**Background**
A university rehabilitation laboratory studies how people with weak or unsteady legs walk. It needs a robotic walker: the user walks inside it, leans on two forearm supports and is driven along at their own pace. It builds two a year and changes software and electronics often.

**Goals**
- Fit users 1.65 to 1.80 m tall.
- Bear 600 N on the middle of either forearm support, or of both at once, without tipping.
- Drive at 0.5 m/s on level floors. Climb a 1:12 ramp fully loaded, and stand on it.
- Measure all the force that each forearm puts on its support, and find the user's shins ten times a second.
- Run a one-hour session on one charge.
- Stop and hold when power or computer fails, or when the user strikes a stop control with either hand.
- Roll by hand when switched off.

**Constraints**
- Pass a 900 mm clear doorway; length up to 800 mm.
- At least 420 mm clear width for the feet, open to the rear.
- Mass up to 45 kg.
- Finger gaps at the height adjustment to ISO 13854 (25 mm).
- Dry indoor use. Whatever the forearms touch must come off for washing.
- The laboratory supplies:
  - two three-axis force sensors, 75 x 75 x 76 mm, with four M6 threads on a 60 mm square at each end;
  - a 240-degree range scanner, 50 x 50 x 70 mm;
  - a four-board PC/104 computer for 5 V, whose boards must stay within reach while it runs.
- Cost up to EUR 15,000 each, with any tooling spread over two machines a year.

---

**What the floor has to carry**

Both supports loaded make 1,200 N, or 122 kg. My mass budget is 33 kg, but a tally of the pieces comes to about 39 kg, an estimate still to be weighed. I size with 39.

On a 1:12 ramp each of two driven wheels of 110 mm radius needs 161 × 9.81 × 0.083 × 0.11 / 2 = 7.2 N·m. Rolling drag of 2% adds 1.7. On that ramp, facing uphill with the caster swung forward and the pads at their highest, a driven wheel carries up to about 620 N.

**Three wheels, with the user between two of them**

The driven wheels stand beside the user and one caster runs ahead. Steering is by wheel speed difference. Three wheels always touch the floor, so neither driven wheel loses grip on an uneven one. Two front casters would resist tipping better, but could lift a driven wheel.

The supports sit 214 mm either side of the centre. At the caster's worst angle, 600 N on the middle of one pad falls 25 mm outside the wheel triangle, measured sideways: 15 N·m. The walker's own 380 N, about 100 mm inside that edge, gives 38 N·m. It stands, but the centre of gravity is an estimate to be tested.

**Keeping the motors out of the feet's way**

An in-line gearmotor would point inward. With a 125 mm motor and some 40 mm of gearing on each side, only about 276 mm would remain between them. A right-angle worm drive lays the motor along the side. The covers then reach 64 mm in from the side plates and leave 478 mm.

Each 24 V, 120 W motor gives 0.382 N·m. Through 50:1 at 52% that is 9.9 N·m at the wheel, its rating, with 18 peak. An 80 W motor would give 6.6, short of the ramp's 8.9, and could climb for only 10 s, about 5 m at 0.5 m/s. At 60 rpm the walker does 0.69 m/s. A spring-applied 0.15 N·m brake on each worm holds 7.5 N·m at the wheel.

The gear must not carry the user. Each wheel turns with its own 15 mm axle in two 6202 bearings, and the gearmotor's hollow shaft only turns it. If the wheel also catches sideways with 300 N, the axle sees 620 × 22.5 mm + 300 × 110 mm = 47 N·m, and about 150 MPa at the hub's keyway. That suits 42CrMo4. The outer bearing then takes about 2.7 kN.

A lever on each gear case lifts a dog, so the wheel rolls freely. That also frees it from its brake, so a switch beside each lever keeps the drives off until both levers are home.

**A post and an arch that lean together**

The supports need a column ahead of the user. A 50 x 40 x 2 mm box post leans back 8 degrees from the base. With both pads loaded at their highest its foot sees 1,200 N × 0.281 m = 337 N·m, about 70 MPa unaided. A stainless arch of 22 x 3 mm tube rises from the side plates and leans forward to meet it. It leans 10.1 degrees, which leaves 26 mm for fingers between arch and carrier at the lowest setting; 9.2 degrees would leave only 14. A 5 mm steel brace ties the two over a 10 mm spacer on the post, and takes an estimated 70 N·m when one pad alone is loaded.

**Height without a motor**

For the elbow I take 0.63 of stature plus 25 mm of shoe: 1,065 to 1,159 mm. A lifting column would do this, but adds cost and mass for a setting made once per user. A 40 x 30 x 3 mm slider moves 100 mm in the post and has five settings. The pads stand at 1,062 to 1,161 mm.

A friction clamp could slip under 1,200 N, so two M6 wing screws pass through both tubes. Shared over four shear planes, the load and the carrier's weight give about 16 MPa. A spring plunger finds each step and catches the slider while the screws are out. Its 5 mm pin has 6.5 mm holes, more play than the screws have, so it takes no user weight. Two printed nylon glides take the tipping moment.

The carrier is a 22 x 5 mm steel tube. One loaded pad bends it with 119 N·m beside the slider and twists it with 95 N·m: 152 MPa combined, against a yield of 355. That covers a single load. Fatigue at the weld beside the slider, where the load changes with every step, has to be worked out before release; if it falls short, the tube must grow.

**Every newton through the sensor**

Each forearm plate rests on nothing but its force sensor, so no load bypasses the measurement. The pad is held by hook-and-loop tape and peels off for washing. The scanner hangs on the post and looks rearward at 395 mm, above the 220 mm wheels.

**Power, stop and leads**

Two 12 V, 7 Ah lead batteries lie in the base. Lithium would be lighter, but the mass limit allows lead and the cost aim favours it. Electronics at about 30 W, the stop loop at 10 W and level driving at 40 W draw 80 W from 168 Wh: 2.1 h nominal. That is at the 20-hour rating; at 3.3 A lead batteries give about two thirds of it, or 1.4 h.

The stop button stands between the forearms and rises with them, from about 1,050 to 1,150 mm up. The stop loop also runs through the watchdog and the lever switches. When it opens, two relays in series cut the drives and the brakes close. Only the start button restores them.

The computer stands uncovered on the deck. Motor leads follow the lower rail. The stop lead and the right sensor's lead hang in U-loops that rise 50 mm as the supports rise 100; the left sensor's lead hangs free to a spare loop under the deck.

**Making two a year**

Nothing here repays a mould or die:
- Plates, deck, skirt and covers are laser-cut, and folded or rolled where needed, so they are plain sheet with simple bends.
- Tubes are bent, with room for straight runs where plates and clamps sit.
- Axles, hubs and pillars are turned; forearm plates and sensor seats are milled.
- Glides, hood and small cases are sintered nylon.
- Wheels, caster, gearmotors, brakes and encoders are bought.

**Building and opening it**

The frame is welded in a jig, with one bar through both side plates' bores to align the wheels. Then come caster, spindles, gearmotors, covers and wheels, followed by base electronics and batteries, deck, slider and supports. Leads are laid while the base is open all round, and the skirt goes on last. Four screws free it again. Each battery slides out to the rear, once the rear plate is off, its plug is pulled and one screw is taken out from below.

**Check against the brief**

- User height: met, 1,062 to 1,161 mm at the pads.
- 600 N on one or both pads: met by calculation on a level floor; tipping to be tested. Missed facing down a 1:12 ramp: the load falls about 90 mm further forward, and 600 N on one pad alone can tip the walker.
- Speed: met, 0.69 m/s.
- Standing on 1:12: met by calculation, 7.5 against 7.2 N·m. The margin is thin, but leaves out the worm's own friction. Driven backwards, a worm gear of 52% passes on only about 2 − 1 / 0.52 = 8% of the torque, so stronger brakes aren't needed, and they would stop the user more harshly. The hold is still to be tested on a ramp at full load.
- Climbing 1:12: met by calculation, 9.9 against 8.9 N·m. That margin rests on the gear's 52%, so the climb belongs in the same ramp test.
- Force and shin sensing: to be tested.
- One-hour session: to be tested; about 1.4 h by calculation, on a level floor with new batteries.
- Stop, hold and hand rolling: provided; every stop to be tested with the wheels raised, then under load on the floor and down the ramp.
- Doorway and length: met, about 775 mm wide and 716 long.
- Foot room: met, 478 mm, with no rear cross member.
- Mass: about 39 kg by tally; to be weighed.
- Finger gaps: met, 26 mm over the post's collar and 26 between carrier and arch at the lowest setting.
- Washing: met; the pads peel off.
- Boards within reach: met; they stand uncovered, which dry indoor use allows.
- Cost: not costed; bought units and made parts have to be priced against the EUR 15,000 before release. Lead batteries, manual height setting, bought drives and tool-free processes serve it.

The main weakness is tipping away from the pads' middle. About 180 N down on one grip tips the walker, as does roughly 300 to 400 N on the front of one pad. The grips are for steering only, and nobody may pull up from a chair on them. Two small swivel wheels must be added at the front corners, just clear of the floor, far enough out and ahead to catch a load on either grip, also facing down the ramp; they may touch at thresholds. Their arms, the load they catch and their gap to the floor have to be worked out, so that they don't lift a driven wheel where a ramp begins. A pull to the rear, which they don't catch, has to be worked out and tested.

The model that follows doesn't have the front wheels yet. They must be in, and the hold on the ramp and the pull to the rear tested, before anyone uses the walker.

design.py (build123d, millimetres) builds the pieces and their assembly, and ends with product, the parts list, where each made piece names the folder of its shop programs. Its other words: bodies: what moves as one, the first standing still; joins: how the copies of a body hold; joints: a tree, each at 0 in the pose drawn; after: joints that move first; holds_by: the pair that keeps a setting, or hand, or load; stops: copies that meet at the end of a range; couples: gears, screws, belts and cables; followers: pushed along until they touch; rolls: how it runs on the floor; cables: drawn only; order: each copy with the way it comes from, and how far; show: about six seconds of the product at work; comes_out: pulls right out; along: threaded on before the wire is fixed; pushed: stays until it is moved on; carries: the load of its use; yearly: how many are made in a year; spec: the ratings, loads, sizes and flows of such a product; drives: what moves each axis; tools: tool points with their payload; unit: two parts of one bought reducer or screw. Part 1 of 4:

FILE: design.py
"""A three-wheeled robotic walker with force-sensing forearm supports.

x points to the rear, -y is the walker's left, the drive axle lies at x = 0.
"""
from math import acos, atan2, cos, degrees, hypot, radians, sin, tan

from build123d import *


# ---------------------------------------------------------------- main sizes
WHEEL_R, TYRE_W = 110, 64
FRAME_Y = 305  # middle of each side plate
SIDE_TILT = 2.4  # the side rails rise toward the front
LEAN = 8  # post, base and arm carrier lean back together
BASE_X, BASE_Z = -451, 195  # foot of the post
SIDES = (-1, 1)  # left, right

# ---------------------------------------------------------------- frame
ARCH_D, ARCH_WALL, ARCH_BEND_R, ARCH_TOP_R = 22, 3, 44, 91
ARCH_REAR, ARCH_KNEE, ARCH_UP = 51, -256, 75  # along and above the side rails' line through the axle
ARCH_LEAN, ARCH_SPREAD = 10.1, 14.8
RAIL_D, RAIL_WALL, RAIL_BEND_R = 20, 2.5, 35
RAIL_REAR, RAIL_KNEE, RAIL_DOWN = 47, -238, 71
NOSE_U, NOSE_R = 31, 177  # the rail's bow round the base
KINK_U, KINK_Y = 38, 196  # where the rail drops away from the base
PLATE_T, PLATE_FRONT, PLATE_REAR = 4, -222, 45
FLOOR_T, FLOOR_HALF, FLOOR_REAR, FLOOR_WINDOW, DRAIN_D = 4, 164, 129, (110, 32), 12
LIP_W, LIP_TOP_Z, LIP_SCREW_Z, LIP_SCREWS = 27, 206, 196, (-133, 0, 133)
POST_DEEP, POST_WIDE, POST_WALL, POST_H = 50, 40, 2, 745
# The supports stand at their lowest: the carrier lies just over the post's mouth, and 26 behind the arch, which closes in on it further down
BOLT_LEVELS, SIGHT_LEVELS, HEIGHT_STEP, HEIGHT_RANGE = (575, 625), (675, 725), 25, 100
WING_SCREW_L, WING_SCREW_TIP = 60, 2
WELD_NUT = {6: (11, 5, 8), 10: (17, 8, 12.5)}  # DIN 929: flats, height, hole
STOP_SCREW_AT, OVERTRAVEL = (-6, 700), 0.5  # its slot ends just past the end holes, within reach of the pins' pointed tips
PLUNGER_AT, PLUNGER_THREAD, PLUNGER_NOSE, PIN_D, PIN_STROKE = (8, 725), 10, 12, 5, 5
INDEX_HOLE = 6.5  # the pin has more play than the wing screws and the glides, so the user's weight passes it by
BRACE_T, BRACE_H, BRACE_HALF = 5, 40, 127
BRACE_UP = 710  # its middle, measured up the plane of the arch from the knees
BRACE_SPACER, BRACE_SPACER_UP = (30, 30, 10), 659  # height, width and thickness; its middle, measured up the post
BRACE_PITCH, BRACE_TAB_W, BRACE_TAB_L = 23, POST_WIDE, 30
BRACE_RELIEF_R = 4  # a half-round relief on each side of the tab rounds its root and frees its bend
SADDLE_L, SADDLE_W, SADDLE_H, SADDLE_T = 38, 16, 10, 8

# ---------------------------------------------------------------- caster
CASTER_X, CASTER_H, CASTER_R, CASTER_W, TRAIL, SWIVEL = -475, 182, 75, 36, 55, -18
CASTER_GROOVE, CASTER_GROOVES_APART = (1.5, 2), 9  # depth and width
CASTER_PLATE, CASTER_HOLES = (80, 105, 4), (60, 80)  # standard 105 x 80 caster plate
WEDGE_W = 20

# ---------------------------------------------------------------- drive: z runs outward from the side plate's middle
MOTOR_TILT, RATIO, WORM_OFFSET, WORM_Z = 20, 50, 30, -33  # module 1, 50 teeth
CAN_D, CAN_FROM, CAN_L, CAN_SEAMS, CAN_SCREWS = 58, -40, 125, (14, 22), 38
CASE_BACK, CASE_PCD, CASE_NOSE_D = -49, 60, 50
CASE_RECESS_Z, OUTPUT_END = -6.2, -6  # the housing's pilot stops short of the recess's floor, also on a thin side plate
BRAKE_D, BRAKE_FROM, BRAKE_L, BRAKE_DISC = 32, 30, 16, (25, 3, 3)  # on the worm's rear end; its disc: diameter, depth inside, thickness
DOG_D, DOG_Z, DOG_L, DOG_TEETH, DOG_LIFT = 30, -25, 8, 2, 3
LEVER_ANGLE, LEVER_Z, LEVER_R, LEVER_L, LEVER_W, LEVER_T, LEVER_SHAFT_D, LEVER_PIN_D = 60, -17.5, 34, 30, 12, 4, 10, 3
SWITCH_BODY, SWITCH_FOOT, SWITCH_HOLES, SWITCH_ALONG, SWITCH_THREAD = (20, 9.5, 6.4), 2.9, 9.5, 13, 5  # standard subminiature microswitch beside each lever
SWITCH_PIN_D, SWITCH_PIN_X, SWITCH_PRESSED, SWITCH_STROKE = 2.5, 2.75, 8.1, 1.5  # the pressed pin's tip above the holes, and how far it is pressed
AXLE_D, AXLE_END, AXLE_GEAR_D, AXLE_TIP_D, AXLE_TIP, COLLAR_D = 15, 62, 12, 6, -58, 19
AXLE_STEPS = (-47, -4)  # shoulders behind the encoder and the worm wheel
SLIP = 0.02  # comes off the axle where the output shaft and the hub slide on
BEARING_D, BEARING_W, BEARING_Z, BEARING_GRIP = 35, 11, (-1, 22), 0.01  # two 6202-2RS on k5 seats
PILOT_D, PILOT_END, HOUSING_D, HOUSING_END, HOUSING_FLANGE_D, HOUSING_FLANGE_T, HOUSING_LIP_D = 42, -5.6, 46, 36, 76, 6, 30
CIRCLIP_T, CIRCLIP_GROOVE_D, CIRCLIP_GROOVE_W = 1.5, 37, 1.6  # DIN 472 for a 35 bore
DOWEL_D, DOWEL_L, DOWEL_GRIP, DOWEL_ANGLE, SPINDLE_SCREW_ANGLE = 4, 16, 0.02, 180, 60
GEAR_KEY, HUB_KEY = (4, 25, -27, 2.5), (5, 20, 50, 3)  # DIN 6885: width, length, middle, depth in the axle
SPACER_D, SPACER_L = 21, 4
WHEEL_Z, RIM_T, RIM_D, RIM_PCD = 50, 1.5, 119, 70
HUB_D, HUB_END, HUB_FLANGE_D, HUB_FLANGE_T, HUB_NECK_D, HUB_WELL_D, HUB_WELL_Z = 54, 71, 84, 6, 30, 22, 62.5
DISC_D, DISC_T, DISC_HOLE, DISC_PCD = 58, 5, 9, 45
TREAD_BLOCKS, SIDEWALL_RIBS, SIDEWALL_RIB_R = 40, (0.2, 0.65), 1  # the ribs' places along the sidewall
ENCODER_EARS = 46
COVER_T, COVER_L, COVER_TOP, COVER_BOTTOM, COVER_DEEP, COVER_LIP = 2, 83, 55, -66, 64, 19
COVER_SCREW_X, COVER_SCREW_UP = 30, 44  # hexagon heads, which a spanner reaches behind the wheel

# ---------------------------------------------------------------- arm carrier and supports
SLIDER_DEEP, SLIDER_WIDE, SLIDER_WALL, SLIDER_FOOT = 40, 30, 3, 450
HEAD_H, CAP_H = 18, 19  # below and above the carrier's axis
GLIDE_PLAY, GLIDE_SEAT, SEAM_RELIEF = 0.2, 0.1, (8, 1)  # a side, where a glide slides and where it sits; room for a tube's seam
COLLAR_L, COLLAR_T, SHOE_H, SHOE_PLUG, SHOE_SCREW_UP = 30, 3, 15, 18, 9
CARRIER_D, CARRIER_WALL, CARRIER_BEND_R, CARRIER_W, CARRIER_L = 22, 5, 50, 785, 261
ARM_Y = 214
SEAT_BOLTS = (184, 234)  # along the carrier's arms
SENSOR_X, SENSOR_Z, SENSOR_SIDE, SENSOR_H, SENSOR_FLANGE, SENSOR_HOLES = -129, 970, 75, 76, 17, 60
SEAT_T, BOSS_D = 8, 18
SEAT_BOSSES = ((-28, 16.5), (21, 23.5))  # place, and depth below the seat's top
FOREARM_L, FOREARM_T, GRIP_X = 355, 10, -276
GRIP_H, GRIP_D, GRIP_FOOT_D, GRIP_TIP_D, GRIP_BELLY = 92, 34, 21, 10, 42
TROUGH_FRONT, TROUGH_REAR, TROUGH_T, TROUGH_FLAT, TROUGH_R, TROUGH_ANGLE, TROUGH_LIP = -176, 67, 3, 30, 42, 35, 10
TROUGH_CORNER, TROUGH_SCREWS, PAD_T = 8, (-150, -60, 22), 3
TAPE, TAPE_Y = (230, 10, 1), 9  # hook and loop
PLATE_BORE_D, PLATE_BORE_DEEP, SENSOR_THREAD = 11, 2.5, 14
NODE_SHELF_W, NODE_SCREWS_W, NODE_SCREWS_APART, NODE_HOLES = 809, 795, 12, 24
FINGER_GAP = 27  # from the post's collar up to all that rides on the slider; ISO 13854 asks 25
STOP_BOX, STOP_WALL, STOP_HEAD_D, STOP_HEAD_H, START_DOWN, LID_SCREWS = (40, 38, 75), 3, 40, 24, 56, (27, 38)
STOP_LEAD_D, GLAND_AT, GLAND_THREAD, GLAND_FLATS, GLAND_NUT_H, GLAND_H = 5, (-5, -52), (12, 1.5, 8), 15, 3, 22  # M12 cable gland in the box's right flank
P_CLIP_AT, P_CLIP_REACH, P_CLIP_W, P_CLIP_T = (1, 650), 11, 10, 1.5  # on the post's right flank

# ---------------------------------------------------------------- base: u to the rear, w up along the post
SHELL_U, SHELL_R, SKIRT_T, SKIRT_FOOT, SKIRT_FOOT_REAR = 42, 198, 1.5, 23, 127
DECK_W, DECK_T, DECK_REAR = 106, 1.5, 120
LUG_R, LUG_ANGLE, LUG_REAR, LUG_W, LUG_T = 186, 30, 110, 18, 3  # the skirt's four screws
HATCH_AT, HATCH, HATCH_HOLES, HATCH_WINDOW = (-105, 25), (40, 44, 2), 34, (30, 20)
TAB_Y, TAB_W, TAB_END_Z, TAB_SCREW_Z = 133, 27, 257, 266
BACK_X, BACK_T, BACK_HALF, BACK_LOW, BACK_HIGH, BACK_HOLE = -313, 10, 201, 138, 292, 5.5
PANEL_Y, PANEL_Z, PANEL, PANEL_HOLES, WINDOW = 40, 252, (116, 66, 2), (104, 54), (88, 46)
TOGGLES, GAUGE_AT, JACK_AT = ((29, 11), (29, -11)), (-3, 0), (-32, 0)
PILLAR_D, PILLARS = 10, [(u, side * y) for u, y in ((-104, 84), (108, 153)) for side in SIDES]
BATTERY, BATTERY_Y, BATTERY_POLES = (151, 65, 94), 80.5, (64, 22)  # 12 V 7 Ah block
STRAP_T, STRAP_W, STRAP_FOOT, STRAP_EAR, STRAP_HOLES, STRAP_PLAY = 1.5, 24, 20, 22, 176, 2
FORK_RAMP, FORK_MOUTH, FORK_FLARE = 10, 16, 6
FUSE_HOLDER, FUSE_HOLDER_W, BOOT = (30, 20, 12), 68, (20, 10, 7)
CUSHION, CUSHION_GAP, SIDE_CUSHION = (100, STRAP_W, 5), 3.5, (12, 20, 3)  # foam, squeezed by a third
SHOULDER_D, SHOULDER_L = 5.5, 4  # DIN 923 M4
DRIVER_AT, DRIVER_HOLES = (60, 140), 70
AMPLIFIER_AT, AMPLIFIER_HOLES = (-80, 21), 80
CONVERTER_AT, CONVERTER_HOLES = (-15, -131), 56
BOARD_T, BOARD_CORNER, STANDOFF_H = 1.6, 2, 10
POWER_AT, POWER_BOARD, POWER_HOLES = (80, 0), (96, 88), (86, 78)
POWER_PLUGS = {"left battery": (42, -13), "right battery": (42, 7), "panel": (41.5, 25.5), "left supply": (-15, 26), "right supply": (-15, 37),
               "left brake": (-31, -38), "right brake": (-31, 38), "logic": (-18, -37), "stop": (-39, 22), "computer": (-43, -2)}
LEG_PLUGS = {"supply": (-16, -31), "scanner": (22, -31)}
LEG_AT, LEG_BOARD, LEG_HOLES, SERIAL_AT = (-20, 120), (90, 76), (80, 66), (4, 29)
STACK_AT, STACK_BOARD, STACK_GAPS = (-4, -99), (90.17, 95.89), (15.24, 30.48, 30.48, 15.24)  # PC/104
PC104_HOLES = ((5.08, 5.08), (85.09, 5.08), (8.89, 90.81), (82.55, 90.81))  # PC/104, from the board's corner: 80.01 apart at the bus, 73.66 at the far edge
PIN_ROWS, PIN_COUNT, PIN_PITCH = ((-29, -17), (-29, 17), (39, -17)), 12, 2.54  # on the top board
RADIO_AT, RADIO_BOARD, RADIO_HOLES = (76, -152), (50, 66), (40, 56)
IMU_AT, IMU_CASE, IMU_HOLES = (88, 74), (54, 48, 22), 36
HOOD_U, HOOD, HOOD_HOLES = 73, (90, 48, 18), 60
GROMMETS, GROMMET_HOLE = ((-113, -52), (2, 38)), 24
SCANNER_X, SCANNER_Z, SCANNER_HOLES, SCANNER_SCREW_W, BRACKET_T, BRACKET_HOLES = -367, 340, 40, 239, 3, 20

# ---------------------------------------------------------------- standard parts
PITCH = {2: 0.4, 3: 0.5, 4: 0.7, 5: 0.8, 6: 1, 8: 1.25}
CLEAR = {3: 3.4, 4: 4.5, 5: 5.5, 6: 6.6, 8: 9}
CLINCH = {3: (4.2, 6.3, 1.5), 4: (5.4, 7.9, 2)}  # self-clinching nuts: hole, body, height
RIVET_NUT_D, RIVET_NUT_HEAD, RIVET_NUT_L = 6, 8.2, 9  # M4, countersunk
TAPPING_D, TAPPING_L, TAPPING_PILOT = 2.9, 9.5, 2.3
SUNK = 2.24  # ISO 10642 head, in screw diameters
DOWN, UP = (Align.CENTER, Align.CENTER, Align.MAX), (Align.CENTER, Align.CENTER, Align.MIN)
FLIP = Rot(180, 0, 0)
TO_REAR, TO_FRONT = Rot(0, 90, 0), Rot(0, -90, 0)

# ---------------------------------------------------------------- places worked out from the sizes
BASE = Pos(BASE_X, 0, BASE_Z) * Rot(0, LEAN, 0)
SIDE = Pos(0, 0, WHEEL_R) * Rot(0, SIDE_TILT, 0)
ARCH = Pos((SIDE * Pos(ARCH_KNEE, 0, ARCH_UP)).position) * Rot(0, -ARCH_LEAN, 0)
DECK = BASE * Pos(0, 0, DECK_W)
CASTER = Pos(CASTER_X, 0, CASTER_H)
FORK = CASTER * Rot(0, 0, SWIVEL)
BACK = Location(Plane((BACK_X, 0, 0), x_dir=(0, 1, 0), z_dir=(1, 0, 0)))
SWITCHES = BACK * Pos(PANEL_Y, PANEL_Z, BACK_T)
NODE = BASE * Pos(-3, 0, NODE_SHELF_W + BRACKET_T / 2)
STOP = BASE * Pos(SLIDER_DEEP / 2 + BRACKET_T + STOP_BOX[0] / 2, 0, POST_H + COLLAR_T + FINGER_GAP + STOP_BOX[2])  # top of the stop box
BRACE_X = -ARCH_D / 2 - SADDLE_T
SEAT_TUBE = Pos(-SENSOR_X, 0, -SENSOR_Z) * BASE * Pos(0, 0, CARRIER_W)  # the carrier's arm, seen from a seat
HUB_START = BEARING_Z[1] + BEARING_W + SPACER_L
WEB_Z = WHEEL_Z - RIM_T
STACK_LEVELS = [sum(STACK_GAPS[:k + 1]) + k * BOARD_T for k in range(len(STACK_GAPS))]


def at(place, x=0, y=0, z=0):
    """The point x, y, z of a place, in the frame that holds it."""
    return (place * Pos(x, y, z)).position


def base_u(x, w):
    """How far back in the base a level w meets the upright plane x."""
    return (x - BASE_X - w * sin(radians(LEAN))) / cos(radians(LEAN))


def in_base(x, z):
    point = at(BASE.inverse(), x, 0, z)
    return point.X, point.Z


def grid(spacing):
    return [(i * spacing[0] / 2, j * spacing[1] / 2) for i in SIDES for j in SIDES]


def ring(diameter, count, start=0):
    return [(diameter / 2 * cos(a := radians(start + 360 * k / count)), diameter / 2 * sin(a)) for k in range(count)]


def shifted(centre, points):
    return [(centre[0] + x, centre[1] + y) for x, y in points]


def drive(side):
    return Pos(0, side * FRAME_Y, WHEEL_R) * Rot(-90 * side, 0, 0)


def gear(side):
    return drive(side) * Rot(0, 0, side * MOTOR_TILT)


def motor(side):
    """On the worm's axis, z toward the can."""
    return gear(side) * Pos(0, side * WORM_OFFSET, WORM_Z) * TO_FRONT


def lever(side):
    """In the gear case's frame, on the freewheel lever's spindle: z away from the axle, x along the lever."""
    return Rot(0, 0, -side * LEVER_ANGLE) * Pos(0, 0, LEVER_Z) * TO_REAR


def lever_switch(side):
    """In the gear case's frame, between the switch's holes: x along the lever, y toward it."""
    return lever(side) * Pos(SWITCH_ALONG, -side * (LEVER_W / 2 + SWITCH_PRESSED), LEVER_R + LEVER_T / 2) * Rot(90 - 90 * side, 0, 0)


def switch_screws(side):
    """On the gear case's pad, under the switch's holes."""
    return [lever_switch(side) * Rot(90 - 90 * side, 0, 0) * Pos(k * SWITCH_HOLES / 2, 0, -SWITCH_BODY[2] / 2) for k in SIDES]


def arm(side, up=0):
    return Pos(SENSOR_X, side * ARM_Y, SENSOR_Z + up)


def leg(side):
    """On an arch leg's axis behind the brace: x along the leg, z to the rear."""
    along = (0, -side * sin(radians(ARCH_SPREAD)), cos(radians(ARCH_SPREAD)))
    return Location(Plane((0, side * (FRAME_Y - BRACE_UP * tan(radians(ARCH_SPREAD))), BRACE_UP), x_dir=along, z_dir=(1, 0, 0)))


BRACE_BOLTS = [leg(side) * Pos(k * BRACE_PITCH / 2, 0, 0) for side in SIDES for k in SIDES]
CASE_SCREWS, DOWEL = ring(CASE_PCD, 3), Rot(0, 0, DOWEL_ANGLE) * Pos(CASE_PCD / 2, 0)
SPINDLE_SCREWS = [Rot(0, 0, k * SPINDLE_SCREW_ANGLE) * Pos(CASE_PCD / 2, 0) for k in SIDES]
CASE_ON_PLATE = Rot(0, 0, SIDE_TILT - MOTOR_TILT)
STRAP_SCREWS = [(k * STRAP_HOLES / 2, side * BATTERY_Y) for side in SIDES for k in SIDES]
MODULE_SCREWS = ([(DRIVER_AT[0] + k * DRIVER_HOLES / 2, side * DRIVER_AT[1]) for side in SIDES for k in SIDES]
                 + [(AMPLIFIER_AT[0] + k * AMPLIFIER_HOLES / 2, side * AMPLIFIER_AT[1]) for side in SIDES for k in SIDES]
                 + [(CONVERTER_AT[0] + k * CONVERTER_HOLES / 2, CONVERTER_AT[1]) for k in SIDES])
STACK_HOLES = shifted((-STACK_BOARD[0] / 2, -STACK_BOARD[1] / 2), PC104_HOLES)
POWER_POSTS = shifted(POWER_AT, grid(POWER_HOLES))
DECK_POSTS = shifted(LEG_AT, grid(LEG_HOLES)) + shifted(RADIO_AT, grid(RADIO_HOLES))
IMU_SCREWS = [(IMU_AT[0] + k * IMU_HOLES / 2, IMU_AT[1]) for k in SIDES]
HOOD_SCREWS = [(HOOD_U, k * HOOD_HOLES / 2) for k in SIDES]
HATCH_SCREWS = shifted(HATCH_AT, [(0, k * HATCH_HOLES / 2) for k in SIDES])
DECK_NUTS = DECK_POSTS + IMU_SCREWS + HOOD_SCREWS + HATCH_SCREWS
LUGS = [place for side in SIDES for place in (Pos(SHELL_U, 0) * Rot(0, 0, side * (180 - LUG_ANGLE)) * Pos(LUG_R, 0), Pos(LUG_REAR, side * LUG_R) * Rot(0, 0, side * 90))]
SCANNER_SCREWS = [(k * SCANNER_HOLES / 2, k * SCANNER_HOLES / 2) for k in SIDES]


# ================================================================ shared features
def drilled(d, depth):
    """A blind hole down from each current location, ending in the drill's point."""
    with BuildPart() as hole:
        with BuildSketch(Plane.XZ):
            Polygon((0, 0), (0, -depth - 0.3 * d), (d / 2, -depth), (d / 2, 0), align=None)
        revolve()
    add(hole.part, mode=Mode.SUBTRACT)


def tapped(d, depth):
    """A blind thread down from each current location, drilled three pitches deeper."""
    drilled(d - PITCH[d], depth + 3 * PITCH[d])
    Cylinder(d / 2, depth, align=DOWN, mode=Mode.SUBTRACT)


def folded(corners, t, plane=Plane.XZ):
    """The section of a sheet along its middle line, bent to an inner radius of one thickness."""
    with BuildSketch(plane) as section:
        with BuildLine():
            FilletPolyline(*corners, radius=1.5 * t)
        trace(line_width=t)
    return section.sketch


def half_section(*points):
    """The outline (r, z) of a round piece."""
    with BuildSketch(Plane.XZ) as section:
        Polygon(*points, align=None)
    return section.sketch


def tube_section(corners, d, wall):
    with BuildSketch(Plane(corners[0], z_dir=corners[1] - corners[0])) as section:
        Circle(d / 2)
        Circle(d / 2 - wall, mode=Mode.SUBTRACT)
    return section.sketch


def box_section(deep, wide, wall):
    with BuildSketch() as section:
        RectangleRounded(deep, wide, 2 * wall)
        RectangleRounded(deep - 2 * wall, wide - 2 * wall, wall, mode=Mode.SUBTRACT)
    return section.sketch


def both_sides(left, middle=()):
    return [*left, *middle, *(Vector(p.X, -p.Y, p.Z) for p in reversed(left))]


# ================================================================ frame
ARCH_CORNERS = both_sides([at(SIDE, ARCH_REAR, -FRAME_Y, ARCH_UP), at(ARCH, y=-FRAME_Y)], [at(ARCH, z=FRAME_Y / tan(radians(ARCH_SPREAD)))])
ARCH_RADII = (ARCH_BEND_R, ARCH_TOP_R, ARCH_BEND_R)
NOSE_ANGLE = degrees(atan2(KINK_Y, NOSE_U - KINK_U) - acos(NOSE_R / hypot(KINK_U - NOSE_U, KINK_Y)))  # half the bow
RAIL_CORNERS = both_sides([at(SIDE, RAIL_REAR, -FRAME_Y, -RAIL_DOWN), at(SIDE, RAIL_KNEE, -FRAME_Y, -RAIL_DOWN), at(BASE, KINK_U, -KINK_Y)],
                          [at(BASE, NOSE_U - NOSE_R / cos(radians(NOSE_ANGLE)))])
RAIL_RADII = (RAIL_BEND_R, RAIL_BEND_R, NOSE_R, RAIL_BEND_R, RAIL_BEND_R)
CARRIER_CORNERS = both_sides([Vector(CARRIER_L, -ARM_Y, 0), Vector(0, -ARM_Y, 0)])


def make_arch():
    with BuildPart() as arch:
        with BuildLine() as path:
            FilletPolyline(*ARCH_CORNERS, radius=ARCH_RADII)
        sweep(tube_section(ARCH_CORNERS, ARCH_D, ARCH_WALL), path.wire())
        with Locations(*(ARCH * bolt for bolt in BRACE_BOLTS)):
            Cylinder(CLEAR[5] / 2, 2 * ARCH_D, mode=Mode.SUBTRACT)
    return arch.part


def make_rail():
    with BuildPart() as rail:
        with BuildLine() as path:
            FilletPolyline(*RAIL_CORNERS, radius=RAIL_RADII)
        sweep(tube_section(RAIL_CORNERS, RAIL_D, RAIL_WALL), path.wire())
    return rail.part


def make_side_plate():
    """Fills the space between arch and rail, and carries a drive."""
    low, high = RAIL_D / 2 - RAIL_DOWN, ARCH_UP - ARCH_D / 2
    with BuildPart() as plate:
        with BuildSketch():
            with Locations((PLATE_FRONT, low)):
                Rectangle(PLATE_REAR - PLATE_FRONT, high - low, align=Align.MIN)
            Circle(PILOT_D / 2 + 0.1, mode=Mode.SUBTRACT)
            for places, d in (([Pos(spot) for spot in CASE_SCREWS], CLEAR[6]), (SPINDLE_SCREWS, 5), ([DOWEL], DOWEL_D + 0.3)):
                with Locations(*(CASE_ON_PLATE * place for place in places)):
                    Circle(d / 2, mode=Mode.SUBTRACT)
            with Locations(*((k * COVER_SCREW_X, COVER_SCREW_UP) for k in SIDES)):
                Circle(CLEAR[4] / 2, mode=Mode.SUBTRACT)
        extrude(amount=PLATE_T / 2, both=True)
    return plate.part


LIP_HOLES = [BASE.inverse() * BACK * Pos(y, LIP_SCREW_Z) for y in LIP_SCREWS]
CASTER_TIPS = [at(BASE.inverse() * CASTER, x, y, 10) for x, y in grid(CASTER_HOLES)]


def make_floor():
    """Lies inside the rail's bow; three lips stand upright behind the rear plate, and the batteries slide out between them."""
    r, a = NOSE_R - RAIL_D / 2, radians(NOSE_ANGLE)
    bow = (NOSE_U - r * cos(a), r * sin(a))
    flare = (bow[0] + 50 * sin(a), bow[1] + 50 * cos(a))
    right = [bow, flare, (KINK_U + 10, FLOOR_HALF), (FLOOR_REAR, FLOOR_HALF)]
    lip_x = BACK_X - FLOOR_T / 2
    lip = [(FLOOR_REAR - 10, -FLOOR_T / 2), (base_u(lip_x, -FLOOR_T / 2), -FLOOR_T / 2), in_base(lip_x, LIP_TOP_Z)]
    with BuildPart() as floor:
        with BuildSketch():
            with BuildLine():
                ThreePointArc(bow, (NOSE_U - r, 0), (bow[0], -bow[1]))
                Polyline(*right, *((u, -y) for u, y in reversed(right)))
            make_face()
        extrude(amount=-FLOOR_T, dir=(0, 0, 1))
        for y in LIP_SCREWS:
            extrude(folded(lip, FLOOR_T, Plane.XZ.offset(y)), LIP_W / 2, both=True)
        with BuildSketch():
            with GridLocations(0, 2 * BATTERY_Y, 1, 2):
                RectangleRounded(*FLOOR_WINDOW, 8)
        extrude(amount=-FLOOR_T, mode=Mode.SUBTRACT)
        for spots, d in ((PILLARS + STRAP_SCREWS[1::2], CLEAR[5]), (STRAP_SCREWS[::2] + MODULE_SCREWS, 4), (POWER_POSTS, 3)):
            with Locations(*spots):
                Hole(d / 2)
        Hole(DRAIN_D / 2)  # drains the post
        with Locations(*((screw.X, screw.Y) for screw in CASTER_TIPS)):
            Hole(10 / 2)  # room for the caster screws' tips
        with Locations(*LIP_HOLES):
            Cylinder(4 / 2, FLOOR_T + 1, align=DOWN, mode=Mode.SUBTRACT)
    return floor.part


WEDGE_H = BASE_Z - CASTER_H - FLOOR_T / cos(radians(LEAN)) - (CASTER_X - BASE_X) * tan(radians(LEAN))


def make_caster_wedge():
    """Levels the caster under the leaning floor."""
    half = CASTER_PLATE[0] / 2
    rise = half * tan(radians(LEAN))
    with BuildPart() as wedge:
        with BuildSketch(Plane.XZ):
            Polygon((-half, 0), (half, 0), (half, WEDGE_H - rise), (-half, WEDGE_H + rise), align=None)
        extrude(amount=WEDGE_W / 2, both=True)
        with GridLocations(CASTER_HOLES[0], 0, 2, 1):
            Hole(8 / 2)
    return wedge.part


STOP_SCREW, PLUNGER, P_CLIP = (Pos(u, POST_WIDE / 2, w) * Rot(-90, 0, 0) for u, w in (STOP_SCREW_AT, PLUNGER_AT, P_CLIP_AT))
WELD_NUTS = [*(Pos(-POST_DEEP / 2, 0, w) * TO_FRONT for w in BOLT_LEVELS), STOP_SCREW]
RIVET_NUTS = [Pos(POST_DEEP / 2, k * BRACKET_HOLES / 2, SCANNER_SCREW_W) * TO_REAR for k in SIDES]


def make_post():
    """A sprung plunger finds each height and holds the slider there; two wing screws then pin it and carry the load."""
    with BuildPart() as post:
        extrude(box_section(POST_DEEP, POST_WIDE, POST_WALL), POST_H)
        with Locations(*(Pos(0, 0, w) * TO_REAR for w in BOLT_LEVELS)):
            Hole(CLEAR[6] / 2)
        with Locations(*(Pos(0, 0, w) * TO_REAR for w in SIGHT_LEVELS)):
            Cylinder(CLEAR[5] / 2, POST_DEEP, align=UP, mode=Mode.SUBTRACT)
        with Locations(*RIVET_NUTS):
            CounterSinkHole(RIVET_NUT_D / 2, RIVET_NUT_HEAD / 2, 2 * POST_WALL, counter_sink_angle=90)
        for places, d in ((WELD_NUTS, WELD_NUT[6][2]), ([PLUNGER], WELD_NUT[PLUNGER_THREAD][2]), ([P_CLIP], 3)):
            with Locations(*places):
                Cylinder(d / 2, 2 * POST_WALL, align=DOWN, mode=Mode.SUBTRACT)
    return post.part


def make_brace_spacer():
    """Fills the room between the post's front face and the brace's tab, with fillet seams to both."""
    with BuildPart() as spacer:
        Box(*BRACE_SPACER, align=UP)
    return spacer.part


def make_brace():
    """Ties the arch to the post; its tab is welded to the spacer on the post's front face."""
    middle, turn = BRACE_X - BRACE_T / 2, radians(LEAN + ARCH_LEAN)
    face = at(ARCH.inverse() * BASE, -(POST_DEEP + BRACE_T) / 2 - BRACE_SPACER[2])
    knee = face.Z + (middle - face.X) / tan(turn)
    end = (middle - BRACE_TAB_L * sin(turn), knee - BRACE_TAB_L * cos(turn))
    slant = BRACE_H / 2 * tan(radians(ARCH_SPREAD))
    with BuildPart() as brace:
        with BuildSketch(Plane.YZ.offset(BRACE_X - BRACE_T)) as strip:
            with Locations((0, BRACE_UP)):
                Trapezoid(2 * (BRACE_HALF + slant), BRACE_H, 90 - ARCH_SPREAD)
            fillet(strip.vertices(), 3)
            with Locations(*((side * (BRACE_TAB_W / 2 + BRACE_RELIEF_R), BRACE_UP - BRACE_H / 2) for side in SIDES)):
                Circle(BRACE_RELIEF_R, mode=Mode.SUBTRACT)
        extrude(amount=BRACE_T)
        extrude(folded([(middle, BRACE_UP), (middle, knee), end], BRACE_T), BRACE_TAB_W / 2, both=True)
        with Locations(*BRACE_BOLTS):
            Hole(CLEAR[5] / 2)
    return brace.part


def make_brace_saddle():
    with BuildPart() as saddle:
        Box(SADDLE_L, SADDLE_W, SADDLE_H, align=UP)
        with Locations((0, 0, SADDLE_T + ARCH_D / 2)):
            Cylinder(ARCH_D / 2, SADDLE_L, rotation=(0, 90, 0), mode=Mode.SUBTRACT)
        with GridLocations(BRACE_PITCH, 0, 2, 1):
            Hole(CLEAR[5] / 2)
    return saddle.part


def make_tube_plug(d, wall):
    with BuildPart() as plug:
        stem, rib = d / 2 - wall - 1, d / 2 - wall + 0.3
        ribs = [point for z in (-3, -6, -9) for point in ((stem, z), (rib, z), (rib, z - 1), (stem, z - 2))]
        revolve(half_section((0, 2), (d / 2 - 1, 2), (d / 2, 1), (d / 2, 0), (stem, 0), *ribs, (stem, -12), (stem - 1.5, -12), (stem - 1.5, 0), (0, 0)))
    return plug.part


# ================================================================ caster (bought)
def make_caster_plate():
    with BuildPart() as plate:
        with BuildSketch():
            RectangleRounded(*CASTER_PLATE[:2], 8)
            with Locations(*grid(CASTER_HOLES)):
                Circle(CLEAR[8] / 2, mode=Mode.SUBTRACT)
        extrude(amount=-CASTER_PLATE[2])
        revolve(half_section((0, -4), (33, -4), (33, -14), (8, -14), (8, -27.1), (18, -27.1), (18, -30), (0, -30)))  # race and king pin
    return plate.part


def make_caster_fork():
    drop, inner = CASTER_R - CASTER_H, CASTER_W / 2 + 5
    with BuildPart() as fork:
        with BuildSketch(Plane.XZ) as cheek:
            Polygon((-32, -23), (-32, -35), (TRAIL - 10, drop - 13), (TRAIL + 15, drop - 13), (TRAIL + 15, drop + 10), (36, -23), align=None)
            fillet(cheek.vertices().group_by(Axis.Y)[0], 10)
        extrude(amount=inner + 3, both=True)
        with Locations((0, 0, -27)):
            Box(4 * CASTER_R, 2 * inner, CASTER_H, align=DOWN, mode=Mode.SUBTRACT)
        revolve(half_section((8, -14), (34, -14), (34, -24), (30, -27), (8, -27)))  # lower race with its dust ring
        Cylinder(8.05, CASTER_H, mode=Mode.SUBTRACT)
        with BuildSketch(Plane.XZ.shift_origin((TRAIL, 0, drop))):
            RegularPolygon(7.5, 6)
        extrude(amount=inner + 9, both=True)  # axle bolt and nut
        with Locations(Pos(TRAIL, 0, drop) * Rot(90, 0, 0)):
            Cylinder(4, inner + 13, align=UP)  # the bolt's end
            Cylinder(9, 2 * inner, mode=Mode.SUBTRACT)
            Cylinder(6, 2 * inner)
    return fork.part


def make_caster_hub():
    half = CASTER_W / 2
    with BuildPart() as hub:
        revolve(half_section((6.05, 0), (54, 0), (54, half - 4), (50, half - 4), (44, 3), (38, 3), (36, 5.5), (31, 5.5), (29, 3), (20, 3), (16, half + 4.8), (6.05, half + 4.8)))
        mirror(about=Plane.XY)
    return hub.part


def make_caster_tyre():
    with BuildPart() as tyre:
        with BuildSketch(Plane.XZ) as section:
            with Locations((54, 0)):
                Rectangle(CASTER_R - 54, CASTER_W, align=(Align.MIN, Align.CENTER))
            fillet(section.vertices().group_by(Axis.X)[-1], 11)
            chamfer(section.vertices().group_by(Axis.X)[0], 4)
            with Locations(*((CASTER_R, k * CASTER_GROOVES_APART / 2) for k in SIDES)):
                Rectangle(*CASTER_GROOVE, align=(Align.MAX, Align.CENTER), mode=Mode.SUBTRACT)
        revolve()
    return tyre.part


# ================================================================ drive
def housing_outline():
    flange, start, seat = PLATE_T / 2 + HOUSING_FLANGE_T, PILOT_END, BEARING_Z[1] + BEARING_W
    outside = [(PILOT_D / 2 - 0.55, start), (PILOT_D / 2 - 0.05, start + 0.5), (PILOT_D / 2 - 0.05, PLATE_T / 2), (HOUSING_FLANGE_D / 2, PLATE_T / 2),
               (HOUSING_FLANGE_D / 2, flange), (HOUSING_D / 2, flange), (HOUSING_D / 2, HOUSING_END - 1), (HOUSING_D / 2 - 1, HOUSING_END)]
    inside = [(BEARING_D / 2 + 0.5, start), (BEARING_D / 2, start + 0.5), (BEARING_D / 2, seat), (HOUSING_LIP_D / 2, seat), (HOUSING_LIP_D / 2, HOUSING_END)]
    return outside, inside


def make_bearing_housing():
    """Both bearings slide into one H7 bore, between its lip and a circlip. Its pilot and a dowel pass the side plate and locate the gear case."""
    outside, inside = housing_outline()
    with BuildPart() as housing:
        revolve(half_section(*outside, *reversed(inside)))
        with Locations((0, 0, BEARING_Z[0])):
            Cylinder(CIRCLIP_GROOVE_D / 2, CIRCLIP_GROOVE_W, align=DOWN, mode=Mode.SUBTRACT)
        for places, d in ((CASE_SCREWS, CLEAR[6]), (SPINDLE_SCREWS, CLEAR[5]), ([DOWEL], DOWEL_D - DOWEL_GRIP)):
            with Locations(*places):
                Hole(d / 2)
    return housing.part


def axle_outline():
    tip, fit, seat, hub = AXLE_TIP_D / 2, (AXLE_GEAR_D - SLIP) / 2, (AXLE_D + BEARING_GRIP) / 2, (AXLE_D - SLIP) / 2
    first, second = AXLE_STEPS
    inner, outer = BEARING_Z[0] + BEARING_W, BEARING_Z[1]
    return [(tip - 0.5, AXLE_TIP), (tip, AXLE_TIP + 0.5), (tip, first), (fit - 0.5, first), (fit, first + 0.5), (fit, second), (seat - 0.5, second), (seat, second + 0.5),
            (seat, inner), (COLLAR_D / 2, inner), (COLLAR_D / 2, outer), (seat, outer), (seat, HUB_START - 2), (hub, HUB_START - 1), (hub, AXLE_END - 0.5), (hub - 0.5, AXLE_END)]


def key_place(key, d):
    """The floor of a key's slot in a shaft of diameter d."""
    return Pos(d / 2 - key[3], 0, key[2]) * TO_REAR


def make_axle():
    """From the inside: encoder, worm wheel, two bearings (k5) at a collar, hub."""
    with BuildPart() as axle:
        revolve(half_section((0, AXLE_TIP), *axle_outline(), (0, AXLE_END)))
        for key, d in ((GEAR_KEY, AXLE_GEAR_D), (HUB_KEY, AXLE_D)):
            with BuildSketch(key_place(key, d)):
                SlotOverall(key[1], key[0])
            extrude(amount=key[0], mode=Mode.SUBTRACT)
        with Locations((0, 0, AXLE_END)):
            tapped(6, 13)
    return axle.part


def make_key(key):
    with BuildPart() as part:
        with BuildSketch():
            SlotOverall(key[1], key[0])
        extrude(amount=key[0])
    return part.part


def make_bearing_ring(bore, outside):
    with BuildPart() as part:
        with BuildSketch():
            Circle(outside / 2)
            Circle(bore / 2, mode=Mode.SUBTRACT)
        extrude(amount=BEARING_W)
    return part.part


def make_circlip():
    with BuildPart() as circlip:
        with BuildSketch():
            Circle(CIRCLIP_GROOVE_D / 2)
            Circle(BEARING_D / 2 - 2.4, mode=Mode.SUBTRACT)
            Rectangle(BEARING_D, 8, align=(Align.MIN, Align.CENTER), mode=Mode.SUBTRACT)
        extrude(amount=CIRCLIP_T)
    return circlip.part


def make_hub_spacer():
    with BuildPart() as spacer:
        Cylinder(SPACER_D / 2, SPACER_L, align=UP)
        Hole(AXLE_D / 2 + 0.1)
    return spacer.part


def hub_outline():
    flange = WEB_Z - HUB_FLANGE_T
    outside = [(HUB_NECK_D / 2 - 0.5, HUB_START), (HUB_NECK_D / 2, HUB_START + 0.5), (HUB_NECK_D / 2, flange), (HUB_FLANGE_D / 2, flange), (HUB_FLANGE_D / 2, WEB_Z),
               (HUB_D / 2, WEB_Z), (HUB_D / 2, HUB_END - 0.5), (HUB_D / 2 - 0.5, HUB_END)]
    inside = [(AXLE_D / 2 + 0.5, HUB_START), (AXLE_D / 2, HUB_START + 0.5), (AXLE_D / 2, HUB_WELL_Z), (HUB_WELL_D / 2, HUB_WELL_Z), (HUB_WELL_D / 2, HUB_END)]
    return outside, inside


HUB_KEYWAY = AXLE_D / 2 + 2.3  # DIN 6885
RIM_BOLTS, DISC_SCREWS = ring(RIM_PCD, 4, 25), ring(DISC_PCD, 3, 90)


def make_hub():
    outside, inside = hub_outline()
    with BuildPart() as hub:
        revolve(half_section(*outside, *reversed(inside)))
        Box(HUB_KEYWAY, HUB_KEY[0], HUB_END, align=(Align.MIN, Align.CENTER, Align.MIN), mode=Mode.SUBTRACT)
        with Locations(*RIM_BOLTS):
            Hole(CLEAR[6] / 2)
        with Locations(*((x, y, HUB_END) for x, y in DISC_SCREWS)):
            tapped(4, 10)
    return hub.part


def make_hub_disc():
    with BuildPart() as disc:
        Cylinder(DISC_D / 2, DISC_T, align=UP)
        chamfer(disc.edges().sort_by(Axis.Z)[-1], 0.5)
        Hole(DISC_HOLE / 2)
        with Locations(*((x, y, DISC_T) for x, y in DISC_SCREWS)):
            CounterSinkHole(CLEAR[4] / 2, 4 * SUNK / 2, counter_sink_angle=90)
    return disc.part


VALVE_TILT, VALVE_KNEE, VALVE_NECK, VALVE_CAP = 55, 9, 6, 10
VALVE = Rot(0, 0, 250) * Pos(47.5, 0, 10) * Rot(0, -VALVE_TILT, 0)


def make_rim():
    """Two pressed dishes, back to back."""
    with BuildPart() as rim:
        with BuildSketch(Plane.XZ) as section:
            Polygon((HUB_D / 2 + 0.1, 0), (45.5, 0), (51, 18), (51, 21), (RIM_D / 2, 23), (RIM_D / 2, 24.5), (49.5, 22.2), (49.5, 18.2), (44.4, RIM_T), (HUB_D / 2 + 0.1, RIM_T), align=None)
        revolve()
        mirror(about=Plane.XY)
        with Locations(*RIM_BOLTS):
            Hole(CLEAR[6] / 2)
        with Locations(VALVE):
            Cylinder(4, 14, mode=Mode.SUBTRACT)
    return rim.part


def make_tyre():
    half = TYRE_W / 2
    with BuildPart() as tyre:
        with BuildSketch(Plane.XZ):
            with BuildLine():
                Polyline((RIM_D / 2, 17), (51, 15), (51, 21), (RIM_D / 2, 23))
                sidewall = ThreePointArc((RIM_D / 2, 23), (82, half), (104, 24))
                ThreePointArc((104, 24), (WHEEL_R, 0), (104, -24))
                ThreePointArc((104, -24), (82, -half), (RIM_D / 2, -23))
                Polyline((RIM_D / 2, -23), (51, -21), (51, -15), (RIM_D / 2, -17))
                ThreePointArc((RIM_D / 2, -17), (82, 5 - half), (98, -20))
                ThreePointArc((98, -20), (WHEEL_R - 7, 0), (98, 20))
                ThreePointArc((98, 20), (82, half - 5), (RIM_D / 2, 17))
            make_face()
            with Locations(*((WHEEL_R, k * 6.5) for k in SIDES)):
                Rectangle(7, 3, mode=Mode.SUBTRACT)  # grooves
            with Locations(*(((sidewall @ along).X, k * (sidewall @ along).Y) for along in SIDEWALL_RIBS for k in SIDES)):
                Circle(SIDEWALL_RIB_R)
        revolve()
        with Locations(*(Rot(0, 0, 360 / TREAD_BLOCKS * (n + (k + 2) / 4)) * Pos(WHEEL_R - 0.5, 0, k * 23) * Rot(0, -k * 27, 0) for n in range(TREAD_BLOCKS) for k in SIDES)):
            Box(13, 5, 22, mode=Mode.SUBTRACT)  # shoulder blocks
    return tyre.part


def make_valve():
    """TR87 bent stem: its cap points straight outward, where a pump's chuck clears hub disc and rim."""
    cap = Pos(0, 0, VALVE_KNEE) * Rot(0, VALVE_TILT, 0) * Pos(0, 0, VALVE_NECK)
    with BuildPart() as valve:
        with BuildLine() as stem:
            FilletPolyline((0, 0, 0), (0, 0, VALVE_KNEE), at(cap), radius=5)
        with BuildSketch():
            Circle(3)
        sweep(path=stem.wire())
        Cylinder(4, 6)
        with Locations(cap):
            Cone(4.5, 4, VALVE_CAP, align=UP)
    return valve.part


def make_gear_case(side):
    """Die-cast case of the worm gearmotor, with its grease room, a recess for the bearing housing's pilot and a pad for the lever's switch."""
    worm = Pos(0, side * WORM_OFFSET, WORM_Z) * TO_FRONT
    face, nose, recess = -PLATE_T / 2, CASE_NOSE_D / 2, CASE_RECESS_Z
    with BuildPart() as case:
        revolve(half_section((0, CASE_BACK), (30, CASE_BACK), (32, CASE_BACK + 2), (32, -20), (nose, -18), (nose, face), (PILOT_D / 2 + 0.5, face), (PILOT_D / 2, face - 0.5),
                             (PILOT_D / 2, recess), (0, recess)))
        with Locations(*((x, y, face) for x, y in CASE_SCREWS)):
            Cylinder(6.5, 20, align=DOWN)
            tapped(6, 13)
        with Locations(DOWEL * Pos(0, 0, face)):
            Cylinder(5.5, 20, align=DOWN)
            drilled(DOWEL_D + 0.2, 7)
        with Locations(worm * Pos(0, 0, -BRAKE_FROM)):
            Cylinder(11, BRAKE_FROM - CAN_FROM - 6, align=UP)
            Cylinder(BRAKE_D / 2 - 0.5, 3, align=UP)
        with Locations(worm * Pos(0, 0, -CAN_FROM)):
            Cylinder(CAN_D / 2, 6, align=DOWN)
        with Locations(switch_screws(side)[0] * Pos(SWITCH_HOLES / 2, 0)):
            Box(SWITCH_BODY[0], 2 * SWITCH_FOOT + 2, 2 * SWITCH_THREAD, align=DOWN)
        with Locations(*switch_screws(side)):
            Cylinder(2 / 2, SWITCH_THREAD, align=DOWN, mode=Mode.SUBTRACT)
        with Locations(lever(side)):
            Cylinder(LEVER_SHAFT_D / 2 + 2, LEVER_R, align=UP)
            Cylinder(LEVER_SHAFT_D / 2 + 0.03, LEVER_R, align=UP, mode=Mode.SUBTRACT)
        with Locations((0, 0, WORM_Z)):
            Cylinder(27.5, 16, mode=Mode.SUBTRACT)
        with Locations((0, 0, DOG_Z)):
            Cylinder(DOG_D / 2 + 2.5, 15, align=UP, mode=Mode.SUBTRACT)
        with Locations(worm):
            Cylinder(7, 32, mode=Mode.SUBTRACT)
            Hole(4.03)
        Hole(10.03)
        with Locations(*(Pos(0, k * ENCODER_EARS / 2, CASE_BACK) * FLIP for k in SIDES)):
            Cylinder(3 / 2, 6, align=DOWN, mode=Mode.SUBTRACT)
    return case.part


def make_motor_can():
    """Steel can with its magnets, brush ring and end cap."""
    r, start, end = CAN_D / 2, -CAN_FROM, CAN_L - CAN_FROM
    with BuildPart() as can:
        with BuildSketch(Plane.XZ) as section:
            Polygon((10.2, start + 4), (r - 2, start + 4), (r - 2, start), (r, start), (r, end - 6), (10, end - 6), (9, end), (0, end), (0, end - 2.9), (4.03, end - 2.9), (4.03, end - 9),
                    (r - 2, end - 9), (r - 2, end - 22), (20.5, end - 22), (20.5, start + 28), (r - 2, start + 28), (r - 2, start + 10), (10.2, start + 10), align=None)
            fillet(section.vertices().group_by(Axis.X)[-1].sort_by(Axis.Y)[-1], 5)
            with Locations(*((r, end - z) for z in CAN_SEAMS)):
                Rectangle(1.2, 1, mode=Mode.SUBTRACT)
        revolve()
        with Locations(*((k * CAN_SCREWS / 2, 0, end - 6) for k in SIDES)):
            Cone(3.5, 3, 2.5, align=UP)  # heads of the through bolts
    return can.part


def make_armature():
    """Worm (at its pitch diameter), commutator and wound core on one shaft."""
    start, end, tail = -CAN_FROM, CAN_L - CAN_FROM, 4 - BRAKE_FROM - BRAKE_L
    with BuildPart() as armature:
        revolve(half_section((0, tail), (4, tail), (4, -15), (5, -15), (5, 15), (4, 15), (4, start + 2), (10, start + 2), (10, start + 16), (17, start + 21), (17, start + 30), (20, start + 30),
                             (20, end - 24), (17, end - 24), (15, end - 14), (4, end - 14), (4, end - 3), (0, end - 3)))
    return armature.part


def make_brake():
    """Springs squeeze the disc; 24 V on the magnet lets it go."""
    d, depth, t = BRAKE_DISC
    with BuildPart() as brake:
        Cylinder(BRAKE_D / 2, BRAKE_L, align=UP)
        chamfer(brake.edges().sort_by(Axis.Z)[-1], 1)
        Cylinder(4.5, BRAKE_L - 3, align=UP, mode=Mode.SUBTRACT)
        with Locations((0, 0, depth)):
            Cylinder(d / 2 + 0.5, t, align=UP, mode=Mode.SUBTRACT)
    return brake.part


def make_brake_disc():
    d, _, t = BRAKE_DISC
    with BuildPart() as disc:
        Cylinder(d / 2, t, align=UP)
        Hole(4)
    return disc.part


def dog_teeth(play, mode):
    with Locations((0, 0, DOG_Z)):
        with PolarLocations(DOG_D / 2 - 2.2, 4, 45):
            Box(4 + 2 * play, 4 + 2 * play, DOG_TEETH + play, align=DOWN, mode=mode)

def make_worm_wheel():
    """Bronze wheel (at its pitch diameter), loose on the output shaft until the dog's teeth enter its hub."""
    with BuildPart() as wheel:
        with Locations((0, 0, WORM_Z)):
            Cylinder(RATIO / 2 - 0.1, 12)
            Cylinder(DOG_D / 2 + 2, 15.8)
        Hole(10.03)
        dog_teeth(0.1, Mode.SUBTRACT)
    return wheel.part


def make_output_shaft():
    """Hollow, with a keyway for the axle and two splines for the dog."""
    with BuildPart() as shaft:
        with Locations((0, 0, AXLE_STEPS[0])):
            Cylinder(10, OUTPUT_END - AXLE_STEPS[0], align=UP)
        with Locations((0, 0, DOG_Z)):
            Box(4, 23, DOG_L + DOG_LIFT, align=UP)
        Hole(AXLE_GEAR_D / 2)
        Box(AXLE_GEAR_D / 2 + 1.8, GEAR_KEY[0], 100, align=(Align.MIN, Align.CENTER, Align.CENTER), mode=Mode.SUBTRACT)
    return shaft.part


def make_clutch_dog():
    """The lever's pin runs in its groove."""
    r, low, high = DOG_D / 2, *(LEVER_Z - DOG_LIFT + k * (LEVER_PIN_D / 2 + 0.05) for k in SIDES)
    with BuildPart() as dog:
        revolve(half_section((10.05, DOG_Z), (r, DOG_Z), (r, low), (r - 2.5, low), (r - 2.5, high), (r, high), (r, DOG_Z + DOG_L), (10.05, DOG_Z + DOG_L)))
        Box(4.1, 23.2, 100, mode=Mode.SUBTRACT)
        dog_teeth(0, Mode.ADD)
    return dog.part


def make_freewheel_lever():
    """A quarter turn from dead centre to its detent lifts the dog, and the wheel rolls free. A finger reaches it in the cover's open rear."""
    r, foot = LEVER_SHAFT_D / 2, DOG_D / 2 + 0.5
    with BuildPart() as handle:
        revolve(half_section((0, foot), (r + 0.5, foot), (r + 0.5, foot + 1), (r, foot + 1), (r, LEVER_R), (0, LEVER_R)))
        with Locations((DOG_LIFT, 0, foot)):
            Cylinder(LEVER_PIN_D / 2, 2.8, align=DOWN)
        with BuildSketch(Plane.XY.offset(LEVER_R)):
            with Locations((LEVER_L / 2, 0)):
                SlotCenterToCenter(LEVER_L, LEVER_W)
        extrude(amount=LEVER_T)
    return handle.part


SWITCH_PIN = Pos(SWITCH_PIN_X, SWITCH_PRESSED) * Rot(-90, 0, 0)  # its tip
SWITCH_COLLAR = SWITCH_PRESSED + SWITCH_FOOT - SWITCH_BODY[1] + SWITCH_STROKE + 1  # below the tip


def make_lever_switch():
    """Closed only while the lever lies home and the dog is fully in. It opens in the lever's first 3 degrees; the dog lets go at 70."""
    with BuildPart() as switch:
        with Locations((0, -SWITCH_FOOT)):
            Box(*SWITCH_BODY, align=(Align.CENTER, Align.MIN, Align.CENTER))
            Box(SWITCH_BODY[0] - 2, 3, SWITCH_BODY[2] - 2, align=(Align.CENTER, Align.MAX, Align.CENTER))  # potted terminals
        with GridLocations(SWITCH_HOLES, 0, 2, 1):
            Hole(2.4 / 2)
        with Locations(SWITCH_PIN):
            Cylinder(SWITCH_PIN_D / 2 + 0.05, SWITCH_COLLAR, align=DOWN, mode=Mode.SUBTRACT)
        with Locations(SWITCH_PIN * Pos(0, 0, SWITCH_STROKE - SWITCH_COLLAR)):
            Cylinder(SWITCH_PIN_D / 2 + 0.6, SWITCH_STROKE + 1.5, align=DOWN, mode=Mode.SUBTRACT)  # room for the collar, and 0.5 of spare travel
    return switch.part


def make_switch_pin():
    r = SWITCH_PIN_D / 2
    with BuildPart() as pin:
        revolve(half_section((0, 0), (r - 0.5, 0), (r, -0.5), (r, -SWITCH_COLLAR), (r + 0.5, -SWITCH_COLLAR), (r + 0.5, -SWITCH_COLLAR - 1), (0, -SWITCH_COLLAR - 1)))
    return pin.part


DISC_LOCK = Pos(0, AXLE_TIP_D / 2 + 3, 7.3) * Rot(-90, 0, 0)  # top of the M2 set screw in the code disc's hub


def make_encoder_housing():
    with BuildPart() as housing:
        with BuildSketch():
            SlotOverall(ENCODER_EARS + 8, 10, rotation=90)
            with GridLocations(0, ENCODER_EARS, 1, 2):
                Circle(CLEAR[3] / 2, mode=Mode.SUBTRACT)
        extrude(amount=2)
        with BuildSketch():
            Circle(15)
            Rectangle(26, 30, align=(Align.MIN, Align.CENTER))
        extrude(amount=11)
        with Locations((0, 0, 1.5)):
            Cylinder(13.5, 8, align=UP, mode=Mode.SUBTRACT)
        Cylinder(5.05, 2, align=UP, mode=Mode.SUBTRACT)
        with Locations(DISC_LOCK):
            Cylinder(3 / 2, 10, align=UP, mode=Mode.SUBTRACT)  # lets the key in
    return housing.part


def make_encoder_disc():
    with BuildPart() as disc:
        bore = (AXLE_TIP_D + SLIP) / 2
        revolve(half_section((bore, 0.5), (5, 0.5), (5, 5), (12.7, 5), (12.7, 5.6), (5, 5.6), (5, 9), (bore, 9)))
        with Locations(DISC_LOCK):
            Cylinder(2 / 2, 4, align=DOWN, mode=Mode.SUBTRACT)
    return disc.part


def make_drive_cover():
    """Open to the front and the rear; y points away from the side plate. Under a kick its lower flange bears on the rail."""
    half = COVER_T / 2
    top, bottom, face = COVER_TOP - half, COVER_BOTTOM + half, COVER_DEEP - half
    with BuildPart() as cover:
        extrude(folded([(half, COVER_TOP - COVER_LIP), (half, top), (face, top), (face, bottom), (RAIL_D / 2 - 1, bottom)], COVER_T, Plane.YZ), COVER_L / 2, both=True)
        with Locations(*(Pos(k * COVER_SCREW_X, 0, COVER_SCREW_UP) * Rot(90, 0, 0) for k in SIDES)):
            Cylinder(CLINCH[4][0] / 2, 3 * COVER_T, mode=Mode.SUBTRACT)
    return cover.part


# ================================================================ arm carrier and supports
SLIDER_LEVELS = range(BOLT_LEVELS[0] - HEIGHT_RANGE, BOLT_LEVELS[1] + 1, HEIGHT_STEP)
INDEX_HOLES = [Pos(PLUNGER_AT[0], SLIDER_WIDE / 2, PLUNGER_AT[1] - up - SLIDER_FOOT) * Rot(-90, 0, 0) for up in range(0, HEIGHT_RANGE + 1, HEIGHT_STEP)]
STOP_SLOT = (HEIGHT_RANGE + 2 * OVERTRAVEL + 6, 8)
SHOE_SCREW = Pos(0, -SLIDER_WIDE / 2, SHOE_SCREW_UP) * Rot(90, 0, 0)
CAP_SCREWS = [Pos(SLIDER_DEEP / 2, k * NODE_SCREWS_APART / 2, NODE_SCREWS_W - CARRIER_W) * TO_REAR for k in SIDES]


def make_slider():
    """Telescopes in the post between two glides."""
    with BuildPart() as slider:
        extrude(box_section(SLIDER_DEEP, SLIDER_WIDE, SLIDER_WALL), CARRIER_W - HEAD_H - SLIDER_FOOT)
        with Locations(*(Pos(0, 0, w - SLIDER_FOOT) * TO_REAR for w in SLIDER_LEVELS)):
            Hole(CLEAR[6] / 2)
        with BuildSketch(Plane.XZ):
            with Locations((STOP_SCREW_AT[0], STOP_SCREW_AT[1] - HEIGHT_RANGE / 2 - SLIDER_FOOT)):
                SlotOverall(*STOP_SLOT, rotation=90)
        extrude(amount=-SLIDER_WIDE, mode=Mode.SUBTRACT)
        for places, d in ((INDEX_HOLES, INDEX_HOLE), ([SHOE_SCREW], CLEAR[3])):
            with Locations(*places):
                Cylinder(d / 2, 2 * SLIDER_WALL, align=DOWN, mode=Mode.SUBTRACT)
    return slider.part


def make_slider_head():
    """A solid saddle that spreads the carrier's twist over the slider's whole section."""
    with BuildPart() as head:
        Box(SLIDER_DEEP, SLIDER_WIDE, HEAD_H, align=DOWN)
        with Locations(Rot(90, 0, 0)):
            Hole(CARRIER_D / 2)
    return head.part


def make_slider_cap():
    """Closes the saddle over the carrier, so that the tube is welded all round on both sides."""
    with BuildPart() as cap:
        extrude(box_section(SLIDER_DEEP, SLIDER_WIDE, SLIDER_WALL), CAP_H)
        with Locations(Rot(90, 0, 0)):
            Hole(CARRIER_D / 2)
        with Locations(*CAP_SCREWS):
            Cylinder(4 / 2, 2 * SLIDER_WALL, align=DOWN, mode=Mode.SUBTRACT)
    return cap.part


def bore_section(deep, wide, wall, play):
    """What fits in a box tube, with a relief for the weld seam in the middle of each face. It is printed to the bore as measured."""
    x, y = deep - 2 * (wall + play), wide - 2 * (wall + play)
    with BuildSketch() as section:
        RectangleRounded(x, y, wall + 0.5)
        with GridLocations(x, 0, 2, 1):
            Rectangle(2 * SEAM_RELIEF[1], SEAM_RELIEF[0], mode=Mode.SUBTRACT)
        with GridLocations(0, y, 1, 2):
            Rectangle(SEAM_RELIEF[0], 2 * SEAM_RELIEF[1], mode=Mode.SUBTRACT)
    return section.sketch


def make_post_collar():
    """The upper glide, in the post's mouth; the plunger's nose keeps it there."""
    with BuildPart() as collar:
        with BuildSketch():
            RectangleRounded(POST_DEEP, POST_WIDE, 2 * POST_WALL)
        extrude(amount=COLLAR_T)
        extrude(bore_section(POST_DEEP, POST_WIDE, POST_WALL, GLIDE_SEAT), -COLLAR_L)
        chamfer(collar.edges().group_by(Axis.Z)[0], 0.5)
        with BuildSketch():
            RectangleRounded(SLIDER_DEEP + 2 * GLIDE_PLAY, SLIDER_WIDE + 2 * GLIDE_PLAY, 2 * SLIDER_WALL)
        extrude(amount=COLLAR_L, both=True, mode=Mode.SUBTRACT)
        chamfer(collar.edges().group_by(Axis.Z)[-1], 0.8)
        with Locations(Pos(0, 0, -POST_H) * PLUNGER):
            Cylinder(PLUNGER_THREAD / 2 + 0.2, POST_WIDE / 2, align=DOWN, mode=Mode.SUBTRACT)
        with Locations(Pos(0, 0, SIGHT_LEVELS[1] - POST_H) * TO_REAR):
            Cylinder(CLEAR[5] / 2, POST_DEEP, align=UP, mode=Mode.SUBTRACT)
    return collar.part


def make_slider_shoe():
    """The lower glide, plugged into the slider's foot."""
    with BuildPart() as shoe:
        extrude(bore_section(POST_DEEP, POST_WIDE, POST_WALL, GLIDE_PLAY), -SHOE_H)
        extrude(bore_section(SLIDER_DEEP, SLIDER_WIDE, SLIDER_WALL, GLIDE_SEAT), SHOE_PLUG)
        ends = shoe.edges().group_by(Axis.Z)
        chamfer(ends[0] + ends[-1], 0.8)
        with BuildSketch():
            SlotOverall(22, 8)
        extrude(amount=SHOE_PLUG, both=True, mode=Mode.SUBTRACT)
        with Locations(SHOE_SCREW):
            Cylinder(TAPPING_PILOT / 2, SLIDER_WIDE / 2, align=DOWN, mode=Mode.SUBTRACT)
    return shoe.part
